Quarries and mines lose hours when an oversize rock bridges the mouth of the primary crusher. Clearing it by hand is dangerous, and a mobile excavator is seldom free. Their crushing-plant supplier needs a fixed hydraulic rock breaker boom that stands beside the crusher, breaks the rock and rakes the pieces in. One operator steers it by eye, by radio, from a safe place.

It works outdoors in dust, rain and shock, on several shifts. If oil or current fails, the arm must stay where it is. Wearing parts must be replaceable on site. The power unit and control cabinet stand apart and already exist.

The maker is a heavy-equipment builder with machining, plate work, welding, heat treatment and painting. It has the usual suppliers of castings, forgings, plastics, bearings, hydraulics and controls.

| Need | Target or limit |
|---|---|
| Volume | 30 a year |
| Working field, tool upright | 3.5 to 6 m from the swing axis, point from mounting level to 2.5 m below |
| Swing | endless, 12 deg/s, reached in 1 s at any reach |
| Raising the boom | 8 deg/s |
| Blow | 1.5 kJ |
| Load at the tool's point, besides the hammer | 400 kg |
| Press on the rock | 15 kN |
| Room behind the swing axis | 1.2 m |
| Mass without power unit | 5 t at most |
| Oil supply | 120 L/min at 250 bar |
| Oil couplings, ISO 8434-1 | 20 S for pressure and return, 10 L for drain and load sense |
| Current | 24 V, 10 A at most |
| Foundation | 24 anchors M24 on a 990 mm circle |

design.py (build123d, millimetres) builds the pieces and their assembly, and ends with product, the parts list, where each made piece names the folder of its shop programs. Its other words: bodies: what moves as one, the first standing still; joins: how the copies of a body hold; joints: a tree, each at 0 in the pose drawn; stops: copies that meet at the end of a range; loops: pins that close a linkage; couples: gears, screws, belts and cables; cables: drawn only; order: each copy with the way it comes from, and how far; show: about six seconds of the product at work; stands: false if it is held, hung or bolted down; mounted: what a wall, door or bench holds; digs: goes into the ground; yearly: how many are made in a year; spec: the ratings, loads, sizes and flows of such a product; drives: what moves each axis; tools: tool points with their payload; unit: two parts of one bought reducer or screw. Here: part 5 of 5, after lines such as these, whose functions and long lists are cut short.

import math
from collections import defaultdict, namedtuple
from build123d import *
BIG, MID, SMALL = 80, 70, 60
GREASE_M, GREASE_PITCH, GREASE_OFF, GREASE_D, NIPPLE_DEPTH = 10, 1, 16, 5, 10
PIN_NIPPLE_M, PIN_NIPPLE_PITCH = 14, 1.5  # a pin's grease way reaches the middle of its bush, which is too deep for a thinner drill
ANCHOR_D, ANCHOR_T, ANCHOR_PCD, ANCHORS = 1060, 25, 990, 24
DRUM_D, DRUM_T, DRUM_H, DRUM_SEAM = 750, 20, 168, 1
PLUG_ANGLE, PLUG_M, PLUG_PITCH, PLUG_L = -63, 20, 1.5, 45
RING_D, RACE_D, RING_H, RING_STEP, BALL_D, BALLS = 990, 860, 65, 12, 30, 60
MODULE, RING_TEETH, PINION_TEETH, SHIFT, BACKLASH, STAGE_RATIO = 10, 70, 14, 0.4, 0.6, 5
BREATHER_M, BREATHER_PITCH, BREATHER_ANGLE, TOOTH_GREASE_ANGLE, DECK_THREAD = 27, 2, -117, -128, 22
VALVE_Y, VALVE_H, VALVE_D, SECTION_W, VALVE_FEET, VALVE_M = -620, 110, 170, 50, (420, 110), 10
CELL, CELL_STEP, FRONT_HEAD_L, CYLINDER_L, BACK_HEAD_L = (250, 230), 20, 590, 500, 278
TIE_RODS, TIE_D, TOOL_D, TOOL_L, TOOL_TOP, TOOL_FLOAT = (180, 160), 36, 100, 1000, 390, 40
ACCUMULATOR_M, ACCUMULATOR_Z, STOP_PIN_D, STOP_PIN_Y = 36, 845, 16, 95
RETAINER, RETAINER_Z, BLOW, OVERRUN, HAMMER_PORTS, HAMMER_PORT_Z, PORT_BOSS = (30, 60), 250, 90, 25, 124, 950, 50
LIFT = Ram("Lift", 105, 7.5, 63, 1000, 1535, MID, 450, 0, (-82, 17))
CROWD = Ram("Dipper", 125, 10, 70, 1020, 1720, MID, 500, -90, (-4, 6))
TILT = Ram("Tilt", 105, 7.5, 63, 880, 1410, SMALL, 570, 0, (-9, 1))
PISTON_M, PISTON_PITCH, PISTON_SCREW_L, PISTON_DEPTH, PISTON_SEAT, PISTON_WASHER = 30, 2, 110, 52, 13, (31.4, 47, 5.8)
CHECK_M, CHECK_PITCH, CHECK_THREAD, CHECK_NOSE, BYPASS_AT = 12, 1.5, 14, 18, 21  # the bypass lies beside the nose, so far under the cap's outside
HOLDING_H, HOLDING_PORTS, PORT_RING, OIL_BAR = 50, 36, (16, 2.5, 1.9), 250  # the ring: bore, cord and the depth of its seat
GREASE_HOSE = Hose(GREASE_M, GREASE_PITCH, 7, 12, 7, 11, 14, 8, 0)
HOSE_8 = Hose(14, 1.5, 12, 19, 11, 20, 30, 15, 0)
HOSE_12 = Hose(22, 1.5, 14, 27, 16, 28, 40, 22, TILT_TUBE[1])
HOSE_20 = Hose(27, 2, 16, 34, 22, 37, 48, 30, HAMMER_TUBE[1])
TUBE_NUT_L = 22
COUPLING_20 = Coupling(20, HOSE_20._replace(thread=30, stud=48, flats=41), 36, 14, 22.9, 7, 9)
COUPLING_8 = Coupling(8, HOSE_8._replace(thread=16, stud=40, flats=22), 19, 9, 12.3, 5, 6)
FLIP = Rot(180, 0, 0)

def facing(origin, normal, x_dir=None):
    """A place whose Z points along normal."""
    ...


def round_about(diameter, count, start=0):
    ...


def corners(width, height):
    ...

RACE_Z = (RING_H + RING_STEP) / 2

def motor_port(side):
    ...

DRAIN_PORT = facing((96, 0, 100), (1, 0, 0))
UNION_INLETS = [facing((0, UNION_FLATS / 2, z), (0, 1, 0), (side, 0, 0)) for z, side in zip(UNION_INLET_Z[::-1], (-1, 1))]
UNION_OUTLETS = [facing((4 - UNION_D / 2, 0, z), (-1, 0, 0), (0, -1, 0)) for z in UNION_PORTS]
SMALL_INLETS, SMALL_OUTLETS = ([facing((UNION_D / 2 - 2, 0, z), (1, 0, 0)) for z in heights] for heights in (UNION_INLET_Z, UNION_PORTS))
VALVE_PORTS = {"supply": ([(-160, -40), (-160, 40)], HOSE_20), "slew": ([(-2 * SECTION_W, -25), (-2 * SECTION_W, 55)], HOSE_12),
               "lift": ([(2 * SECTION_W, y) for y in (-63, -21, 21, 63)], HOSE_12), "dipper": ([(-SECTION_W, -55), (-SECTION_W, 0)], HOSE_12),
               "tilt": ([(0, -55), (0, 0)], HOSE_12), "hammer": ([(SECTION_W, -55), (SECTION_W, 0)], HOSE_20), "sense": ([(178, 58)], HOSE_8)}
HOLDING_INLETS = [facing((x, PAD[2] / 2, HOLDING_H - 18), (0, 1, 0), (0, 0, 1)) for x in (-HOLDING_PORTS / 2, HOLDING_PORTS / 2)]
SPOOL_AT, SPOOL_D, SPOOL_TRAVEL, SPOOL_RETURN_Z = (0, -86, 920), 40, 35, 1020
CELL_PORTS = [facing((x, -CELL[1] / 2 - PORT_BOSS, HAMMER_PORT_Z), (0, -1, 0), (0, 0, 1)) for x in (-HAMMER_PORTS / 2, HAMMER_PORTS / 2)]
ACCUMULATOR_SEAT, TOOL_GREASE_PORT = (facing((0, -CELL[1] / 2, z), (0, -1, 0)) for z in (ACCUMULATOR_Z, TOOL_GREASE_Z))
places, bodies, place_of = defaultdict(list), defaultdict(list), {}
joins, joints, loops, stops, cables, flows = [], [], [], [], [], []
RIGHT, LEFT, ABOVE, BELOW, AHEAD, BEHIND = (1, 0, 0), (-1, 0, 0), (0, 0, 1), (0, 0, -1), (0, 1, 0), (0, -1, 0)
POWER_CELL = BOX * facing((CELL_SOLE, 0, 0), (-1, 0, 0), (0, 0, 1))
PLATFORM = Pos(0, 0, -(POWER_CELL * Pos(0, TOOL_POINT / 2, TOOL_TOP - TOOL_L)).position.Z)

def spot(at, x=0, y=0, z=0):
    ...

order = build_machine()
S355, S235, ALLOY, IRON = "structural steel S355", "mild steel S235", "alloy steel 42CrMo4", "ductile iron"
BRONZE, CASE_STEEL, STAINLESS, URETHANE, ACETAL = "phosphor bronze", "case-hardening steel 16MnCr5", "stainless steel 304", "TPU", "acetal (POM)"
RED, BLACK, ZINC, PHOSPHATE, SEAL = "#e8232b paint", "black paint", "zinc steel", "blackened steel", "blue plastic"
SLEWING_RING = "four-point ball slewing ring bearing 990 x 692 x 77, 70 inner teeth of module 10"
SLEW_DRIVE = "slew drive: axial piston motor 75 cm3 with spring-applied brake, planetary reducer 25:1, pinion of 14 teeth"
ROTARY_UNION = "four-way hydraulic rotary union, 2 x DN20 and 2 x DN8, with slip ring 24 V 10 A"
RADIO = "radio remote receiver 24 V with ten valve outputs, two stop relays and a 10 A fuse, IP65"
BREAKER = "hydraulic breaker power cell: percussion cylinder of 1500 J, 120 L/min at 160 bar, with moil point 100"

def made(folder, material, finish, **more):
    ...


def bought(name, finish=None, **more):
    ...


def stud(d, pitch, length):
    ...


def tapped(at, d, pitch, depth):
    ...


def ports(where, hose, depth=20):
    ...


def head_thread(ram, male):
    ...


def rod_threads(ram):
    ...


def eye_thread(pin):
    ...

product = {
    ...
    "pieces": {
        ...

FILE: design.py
        "Eye bush 70": made("eye_bush_70", CASE_STEEL, "steel"),
        "Eye pin 70": made("eye_pin_70", ALLOY, PHOSPHATE),
        "Link pin 70": made("link_pin_70", ALLOY, PHOSPHATE),
        "Eye 70": made("eye_70", ALLOY, BLACK, threads=[eye_thread(MID)]),
        "Link bush": made("link_bush", BRONZE, "bronze"),
        "Eye bush 60": made("eye_bush_60", CASE_STEEL, "steel"),
        "Eye pin 60": made("eye_pin_60", ALLOY, PHOSPHATE),
        "Link pin 60": made("link_pin_60", ALLOY, PHOSPHATE),
        "Eye 60": made("eye_60", ALLOY, BLACK, threads=[eye_thread(SMALL)]),
        "Foot pin": made("foot_pin", ALLOY, PHOSPHATE),
        "Elbow pin": made("elbow_pin", ALLOY, PHOSPHATE),
        "Knee pin": made("knee_pin", ALLOY, PHOSPHATE),
        "Keeper": made("keeper", S355, BLACK),
        "Valve pad": made("valve_pad", S355, BLACK),
        "Dipper valve pad": made("dipper_valve_pad", S355, BLACK),
        "Band 105": made("band_105", S355, BLACK),
        "Band 125": made("band_125", S355, BLACK),
        "Port block": made("port_block", S355, BLACK),
        "Lift barrel": made("lift_barrel", S355, BLACK),
        "Lift cap": made("lift_cap", S355, BLACK),
        "Lift rod": made("lift_rod", ALLOY, "chrome", threads=rod_threads(LIFT)),
        "Lift head pipe": made("lift_head_pipe", S235, BLACK),
        "Lift cap pipe": made("lift_cap_pipe", S235, BLACK),
        "Dipper barrel": made("dipper_barrel", S355, BLACK),
        "Dipper cap": made("dipper_cap", S355, BLACK),
        "Dipper rod": made("dipper_rod", ALLOY, "chrome", threads=rod_threads(CROWD)),
        "Dipper head pipe": made("dipper_head_pipe", S235, BLACK),
        "Dipper cap pipe": made("dipper_cap_pipe", S235, BLACK),
        "Tilt barrel": made("tilt_barrel", S355, BLACK),
        "Tilt cap": made("tilt_cap", S355, BLACK),
        "Tilt rod": made("tilt_rod", ALLOY, "chrome", threads=rod_threads(TILT)),
        "Tilt head pipe": made("tilt_head_pipe", S235, BLACK),
        "Tilt cap pipe": made("tilt_cap_pipe", S235, BLACK),
        "Sleeve 105": made("sleeve_105", S355, BLACK, threads=[head_thread(LIFT, False)]),
        "Gland 105": made("gland_105", IRON, BLACK, threads=[head_thread(LIFT, True)]),
        "Piston 105": made("piston_105", IRON, "steel"),
        "Sleeve 125": made("sleeve_125", S355, BLACK, threads=[head_thread(CROWD, False)]),
        "Gland 125": made("gland_125", IRON, BLACK, threads=[head_thread(CROWD, True)]),
        "Piston 125": made("piston_125", IRON, "steel"),
        "Bolt M8x16": bought("ISO4017 M8x16"),
        "Bolt M8x20": bought("ISO4017 M8x20"),
        "Bolt M8x40": bought("ISO4017 M8x40"),
        "Bolt M10x25": bought("ISO4017 M10x25"),
        "Bolt M10x35": bought("ISO4017 M10x35"),
        "Bolt M12x30": bought("ISO4017 M12x30"),
        "Bolt M12x120": bought("ISO4017 M12x120"),
        "Bolt M12x140": bought("ISO4017 M12x140"),
        "Bolt M16x40": bought("ISO4017 M16x40"),
        "Bolt M16x60": bought("ISO4017 M16x60"),
        "Bolt M20x75": bought("ISO4017 M20x75", "blackened steel"),
        "Bolt M20x90": bought("ISO4017 M20x90", "blackened steel"),
        "Bolt M20x95": bought("ISO4017 M20x95", "blackened steel"),
        "Screw M6x16": bought("ISO4762 M6x16"),
        "Screw M8x65": bought("ISO4762 M8x65"),
        "Screw M20x80": bought("ISO4762 M20x80"),
        "Piston screw": bought("socket head cap screw M30x2x110, class 12.9", "blackened steel", grams=890, threads=[{**stud(PISTON_M, PISTON_PITCH, PISTON_SCREW_L), "from": [0, 0, -38]}]),
        "Piston washer": bought("hardened wedge-locking washer pair for M30, 31.4 x 47 x 5.8", ZINC, grams=43),
        "Set screw M8x12": bought("ISO4026 M8x12"),
        "Washer M10": bought("ISO7089 M10"),
        "Washer M20": bought("ISO7089 M20", "blackened steel"),
        "Dowel": bought("ISO2338 16x50"),
        "Lock nut M12": bought("ISO7040 M12", "blackened steel"),
        "Lock nut M20": bought("full-height prevailing torque nut ISO 7040 M20, class 10", "blackened steel", grams=70, threads=[tapped(Pos(0, 0, 22), 20, 2.5, 22)]),
        "Breather": bought("breather plug M27x2", ZINC, grams=220, threads=[stud(BREATHER_M, BREATHER_PITCH, 16)]),
        "Piston ring": bought("ORING 41x3"),
        "Check ring": bought("ORING 14x2"),
        "Port ring": bought("ORING 16x2.5"),
        "Anchor": bought("cast-in anchor bolt M24 with nut and washer", "blackened steel", grams=400),
        "Grease nipple": bought("grease nipple DIN 71412 A M10x1", ZINC, grams=7, threads=[stud(GREASE_M, GREASE_PITCH, 5.5)]),
        "Pin nipple": bought("grease nipple M14x1.5, cone head to DIN 71412", ZINC, grams=15, threads=[stud(PIN_NIPPLE_M, PIN_NIPPLE_PITCH, 5.5)]),
        "Supply plug": bought("24 V 16 A supply inlet, 3-pole panel connector M20x1.5, IP67", ZINC, grams=70, threads=[stud(PLUG_M, PLUG_PITCH, DRUM_T)]),
        "Dust seal 80": bought("pin dust seal 80 x 90 x 4", SEAL, material="TPU"),
        "Dust seal 70": bought("pin dust seal 70 x 80 x 4", SEAL, material="TPU"),
        "Dust seal 60": bought("pin dust seal 60 x 70 x 4", SEAL, material="TPU"),
        "Eye seal 70": bought("pin dust seal 70 x 85 x 4", SEAL, material="TPU"),
        "Eye seal 60": bought("pin dust seal 60 x 75 x 4", SEAL, material="TPU"),
        "Edge trim": bought("rubber edge channel for 20 plate, cut to length", "black rubber", material="rubber NBR"),
        "Rod seal 63": bought("U-cup rod seal 63 x 73 x 9", SEAL, material="TPU"),
        "Wiper 63": bought("rod wiper 63 x 71 x 5.4/9.5", SEAL, material="TPU"),
        "Rod seal 70": bought("U-cup rod seal 70 x 80 x 9", SEAL, material="TPU"),
        "Wiper 70": bought("rod wiper 70 x 78 x 5.4/9.5", SEAL, material="TPU"),
        "Piston seal 105": bought("double-acting piston seal 105 x 95 x 9 with back-up rings, 400 bar", SEAL, material="TPU"),
        "Wear band 105": bought("PTFE-bronze guide band 25 x 1.5, cut to length", "brown plastic", material="PTFE", flexible=True),
        "Gland ring 105": bought("ORING 100x5"),
        "Back-up ring 105": bought("back-up ring 100 x 108 x 1.7, uncut, polyurethane 95 Shore A", "white plastic", material="TPU"),
        "Piston seal 125": bought("double-acting piston seal 125 x 115 x 9 with back-up rings, 400 bar", SEAL, material="TPU"),
        "Wear band 125": bought("PTFE-bronze guide band 25 x 1.5, cut to length", "brown plastic", material="PTFE", flexible=True),
        "Gland ring 125": bought("ORING 120x5"),
        "Back-up ring 125": bought("back-up ring 120 x 128 x 1.7, uncut, polyurethane 95 Shore A", "white plastic", material="TPU"),
        "Cap check valve": bought("check valve cartridge M12x1.5 with hexagon head and sealing collar, nose to side, 25 L/min, 500 bar", ZINC, grams=42, threads=[stud(CHECK_M, CHECK_PITCH, CHECK_THREAD - 3)]),
        "Gland check valve": bought("screw-in check valve M12x1.5, 25 L/min, 500 bar", "steel", grams=8, threads=[stud(CHECK_M, CHECK_PITCH, CHECK_THREAD - 3)]),
        "Hose end 4": bought("crimped hose end DN4, straight, with stud", ZINC, grams=18, threads=[stud(*GREASE_HOSE[:3])]),
        "Hose elbow 4": bought("crimped hose end DN4, 90 degrees, with adjustable stud", ZINC, grams=20, threads=[stud(*GREASE_HOSE[:3])]),
        "Hose end 8": bought("crimped hose end DN8, straight, with stud", ZINC, grams=75, threads=[stud(*HOSE_8[:3])]),
        "Hose elbow 8": bought("crimped hose end DN8, 90 degrees, with adjustable stud", ZINC, grams=90, threads=[stud(*HOSE_8[:3])]),
        "Hose end 12": bought("crimped hose end DN12, straight, with stud", ZINC, grams=190, threads=[stud(*HOSE_12[:3])]),
        "Hose elbow 12": bought("crimped hose end DN12, 90 degrees, with adjustable stud", ZINC, grams=228, threads=[stud(*HOSE_12[:3])]),
        "Tube end 12": bought("crimped hose end DN12, straight, with cutting ring union", ZINC, grams=190),
        "Tube elbow 12": bought("crimped hose end DN12, 90 degrees, with cutting ring union", ZINC, grams=228),
        "Hose end 20": bought("crimped hose end DN20, straight, with stud", ZINC, grams=380, threads=[stud(*HOSE_20[:3])]),
        "Hose elbow 20": bought("crimped hose end DN20, 90 degrees, with adjustable stud", ZINC, grams=456, threads=[stud(*HOSE_20[:3])]),
        "Tube end 20": bought("crimped hose end DN20, straight, with cutting ring union", ZINC, grams=380),
        "Tube elbow 20": bought("crimped hose end DN20, 90 degrees, with cutting ring union", ZINC, grams=456),
        "Tube union 20": bought("straight cutting ring union ISO 8434-1 for tube 20", BLACK, grams=330),
        "Tube union 25": bought("straight cutting ring union ISO 8434-1 for tube 25", BLACK, grams=480),
        "Bulkhead fitting 8": bought("crimped hose end DN8, straight, with sealing cone and swivel nut M16x1.5, 10 L", ZINC, grams=95, threads=ports([FLIP * Pos(0, 0, TUBE_NUT_L)], COUPLING_8.hose, TUBE_NUT_L)),
        "Bulkhead fitting 20": bought("crimped hose end DN20, straight, with sealing cone and swivel nut M30x2, 20 S", ZINC, grams=430, threads=ports([FLIP * Pos(0, 0, TUBE_NUT_L)], COUPLING_20.hose, TUBE_NUT_L)),
        "Bulkhead elbow 8": bought("crimped hose end DN8, 90 degrees, with bulkhead stud M16x1.5, 10 L", ZINC, grams=125, threads=[stud(*COUPLING_8.hose[:3])]),
        "Bulkhead nut 8": bought("bulkhead lock nut M16x1.5", ZINC, grams=11, threads=ports([FLIP], COUPLING_8.hose, COUPLING_8.lock_nut)),
        "Bulkhead elbow 20": bought("crimped hose end DN20, 90 degrees, with bulkhead stud M30x2, 20 S", ZINC, grams=600, threads=[stud(*COUPLING_20.hose[:3])]),
        "Bulkhead nut 20": bought("bulkhead lock nut M30x2", ZINC, grams=53, threads=ports([FLIP], COUPLING_20.hose, COUPLING_20.lock_nut)),
        "Ball valve": bought("high pressure ball valve DN20, 315 bar", ZINC, grams=1100, threads=ports([Pos(0, 0, 60)], HOSE_20)),
        "Holding valve": bought("double counterbalance valve 120 L/min 350 bar, flanged", BLACK, grams=2400, threads=ports([at * Pos(0, 0, 6) for at in HOLDING_INLETS], HOSE_12, 15)),
        "Valve bank": bought("five-section load-sensing proportional valve with port pressure limits, one section one-way with free return, 120 L/min, 350 bar, 24 V 1 A coils", BLACK, grams=42000,
                             threads=[t for where, hose in VALVE_PORTS.values() for t in ports([Pos(x, y, VALVE_H) for x, y in where], hose)]),
        "Inner ring": bought(SLEWING_RING, "steel", grams=74000),
        "Ring balls": bought(SLEWING_RING, "steel", grams=7000),
        "Ring seal": bought(SLEWING_RING, "black rubber", material="rubber NBR"),
        "Outer ring": bought(SLEWING_RING, BLACK, grams=82000, threads=ports([at * facing((0, 0, RACE_Z), RIGHT) for at in round_about(RING_D, 3, 6)], GREASE_HOSE, NIPPLE_DEPTH)),
        "Gear case": bought(SLEW_DRIVE, BLACK, grams=38000),
        "Pinion shaft": bought(SLEW_DRIVE, "steel", grams=22000),
        "First stage": bought(SLEW_DRIVE, "steel", grams=5500),
        "Pinion bearing": bought(SLEW_DRIVE, "steel", grams=2100),
        "Pinion seal": bought(SLEW_DRIVE, "black rubber", material="rubber NBR"),
        "Motor case": bought(SLEW_DRIVE, BLACK, grams=24000, threads=ports([motor_port(1), motor_port(-1)], HOSE_12, 18) + ports([DRAIN_PORT], HOSE_8, 15)),
        "Motor rotor": bought(SLEW_DRIVE, "bronze", grams=5600),
        "Slew brake": bought(SLEW_DRIVE, "steel", grams=3500),
        "Brake pipe": bought(SLEW_DRIVE, ZINC, grams=80),
        "Union housing": bought(ROTARY_UNION, BLACK, grams=11000, threads=ports(UNION_OUTLETS, HOSE_20) + ports(SMALL_OUTLETS, HOSE_8, 16)),
        "Union spindle": bought(ROTARY_UNION, "steel", grams=15000, threads=ports(UNION_INLETS, HOSE_20) + ports(SMALL_INLETS, HOSE_8, 16)),
        "Receiver box": bought(RADIO, "#f04a1a plastic", material="PA6-GF30", grams=600),
        "Receiver lid": bought(RADIO, "#f04a1a plastic", material="PA6-GF30", grams=400),
        "Receiver window": bought(RADIO, "dark grey plastic", material="PC", grams=20),
        "Receiver board": bought(RADIO, "green plastic", material="FR4", grams=150),
        "Receiver plug": bought(RADIO, "grey paint", material="aluminium A380", grams=350),
        "Receiver aerial": bought(RADIO, "grey plastic", material="PA6", grams=20),
        "Front head": bought(BREAKER, BLACK, grams=195000, threads=[tapped(Pos(x, y, FRONT_HEAD_L), TIE_D, 3, 150) for x, y in corners(*TIE_RODS)] + ports([TOOL_GREASE_PORT], GREASE_HOSE, NIPPLE_DEPTH)),
        "Hammer cylinder": bought(BREAKER, BLACK, grams=170000, threads=[*ports(CELL_PORTS, HOSE_20), tapped(ACCUMULATOR_SEAT, ACCUMULATOR_M, 2, 22)]),
        "Back head": bought(BREAKER, BLACK, grams=79000),
        "Tie rod": bought(BREAKER, "steel", grams=7400, threads=[{**tapped(Pos(0, 0, FRONT_HEAD_L), TIE_D, 3, 150), "male": True}]),
        "Hammer piston": bought(BREAKER, "steel", grams=42000),
        "Hammer spool": bought(BREAKER, "steel", grams=1000),
        "Accumulator": bought(BREAKER, BLACK, grams=3500, threads=[stud(ACCUMULATOR_M, 2, 20)]),
        "Stop pin": bought(BREAKER, "steel", grams=380),
        "Hammer seal 95": bought(BREAKER, SEAL, material="TPU"),
        "Hammer seal 90": bought(BREAKER, SEAL, material="TPU"),
        "Lower tool bush": bought(BREAKER, "steel", grams=7800),
        "Upper tool bush": bought(BREAKER, "steel", grams=2900),
        "Thrust ring": bought(BREAKER, "steel", grams=1600),
        "Retainer": bought(BREAKER, "steel", grams=2200),
        "Tool": bought(BREAKER, "blackened steel", grams=54000),
    },
    "bodies": bodies,
    "joins": joins,
    # The slew is endless. Boom, dipper and tilt run from one cushioned end of their cylinders to the other.
    # There are no encoders: the operator keeps the hammer off the boom and the platform.
    "joints": joints,
    "stops": stops,
    "loops": loops,
    "couples": [
        {"follows": "pinion", "drive": "slew", "ratio": -RING_TEETH / PINION_TEETH, "between": ["Pinion shaft-1", "Inner ring-1"]},
        {"follows": "first stage", "drive": "pinion", "ratio": STAGE_RATIO, "between": ["First stage-1", "Pinion shaft-1"], "unit": True},
        {"follows": "slew motor", "drive": "first stage", "ratio": STAGE_RATIO, "between": ["Motor rotor-1", "First stage-1"], "unit": True},
    ],
    # At 200 bar across the piston or motor, less friction. A cylinder's rating is what it gives in the pose that asks most of it, and its peak the full bore on the longest lever.
    # With the payload, and one second to full speed, no pose needs more than 193 bar on the boom, 198 on the dipper and 183 on the tilt, or 24.3 kN m on the slew.
    # Of the supply's 250 bar the union takes 8 and the load sensing 15. Rod sides are limited to 225 bar and full bores to 210, and lines and return leave 209 and 200 of that.
    # Pushing with 210 bar at full stroke, the rods have a factor of 1.9 or more against buckling as stepped columns, like an excavator's.
    # At rated speed the cushions raise the trapped oil to 350 bar at most, which stresses a barrel to 260 MPa.
    "drives": [
        {"joint": "slew", "by": ["Motor case-1", "Motor rotor-1"], "rated": 25000, "peak": 25000, "speed": 12, "brake": True},
        {"joint": "boom", "by": ["Lift barrel-1", "Piston 105-1"], "rated": 205000, "peak": 216000, "speed": 8, "brake": True},
        {"joint": "dipper", "by": ["Dipper barrel-1", "Piston 125-1"], "rated": 63000, "peak": 141000, "speed": 10, "brake": True},
        {"joint": "tilt", "by": ["Tilt barrel-1", "Piston 105-3"], "rated": 19500, "peak": 74000, "speed": 15, "brake": True},
        {"joint": "hammer piston", "by": ["Hammer cylinder-1", "Hammer piston-1"], "rated": 38000, "peak": 48000, "speed": 8000},
    ],
    "tools": [{"on": "Front head-1", "at": spot(PLATFORM * POWER_CELL, z=TOOL_TOP - TOOL_L), "payload_kg": 400}],
    # Oil: 250 bar, 120 L/min from the power unit, which has the pump, relief valve and filters, through bulkhead and rotary union to the valve bank.
    # Its five sections feed the slew motor, the two lift cylinders, the dipper cylinder, the tilt cylinder and the hammer. Return, load sense
    # and the motor's case drain go back through the union. The motor's own pressure releases the slew brake.
    # The hammer's section is on or off, one way, and limited to 170 bar for the hammer's 160; its other port is always open to the return.
    # Current: 24 V, 6 A at most, from the cabinet's fuse and stop button through the supply plug and the slip ring to the radio receiver.
    # It drives nine coils of 1 A, five at a time, and its stop relays cut them all: the spools centre, the holding valves shut and the brake sets.
    "cables": cables,
    "order": order,
    "show": [
        {"move": {"boom": 15, "dipper": 22, "tilt": -28}, "seconds": 1.5},
        {"move": {"slew": -35, "dipper": 52, "boom": 0, "tilt": -48}, "seconds": 1.5},
        {"move": {"boom": -7.7, "tilt": -40.3, "tool": TOOL_FLOAT, "hammer piston": OVERRUN, "hammer spool": SPOOL_TRAVEL}, "seconds": 1},
        *[{"move": {"hammer piston": OVERRUN + lift, "tool": TOOL_FLOAT + min(lift, 0), "hammer spool": SPOOL_TRAVEL * (lift <= 0)}, "seconds": seconds}
          for _ in range(3) for lift, seconds in ((BLOW, 0.2), (0, 0.07), (-10, 0.03))],
        {"move": {"boom": 12, "dipper": 22, "tilt": -28, "slew": 0, "tool": 0, "hammer piston": 0, "hammer spool": 0}, "seconds": 1.5},
        {"move": {"boom": 0, "dipper": 0, "tilt": 0}, "seconds": 1},
    ],
    "stands": False,
    "mounted": ["Anchor ring-1", *[f"Anchor-{k + 1}" for k in range(ANCHORS)]],
    "digs": ["Tool-1"],
    "spec": {
        "grams": 4400000,
        "volts": 24,
        "flows": flows,
        "loads": [*({"in": f"{ram.name} barrel-1", "bar": OIL_BAR} for ram in (LIFT, CROWD, TILT)), {"on": "Front head-1", "newtons": 15000, "way": ABOVE}],
    },
}
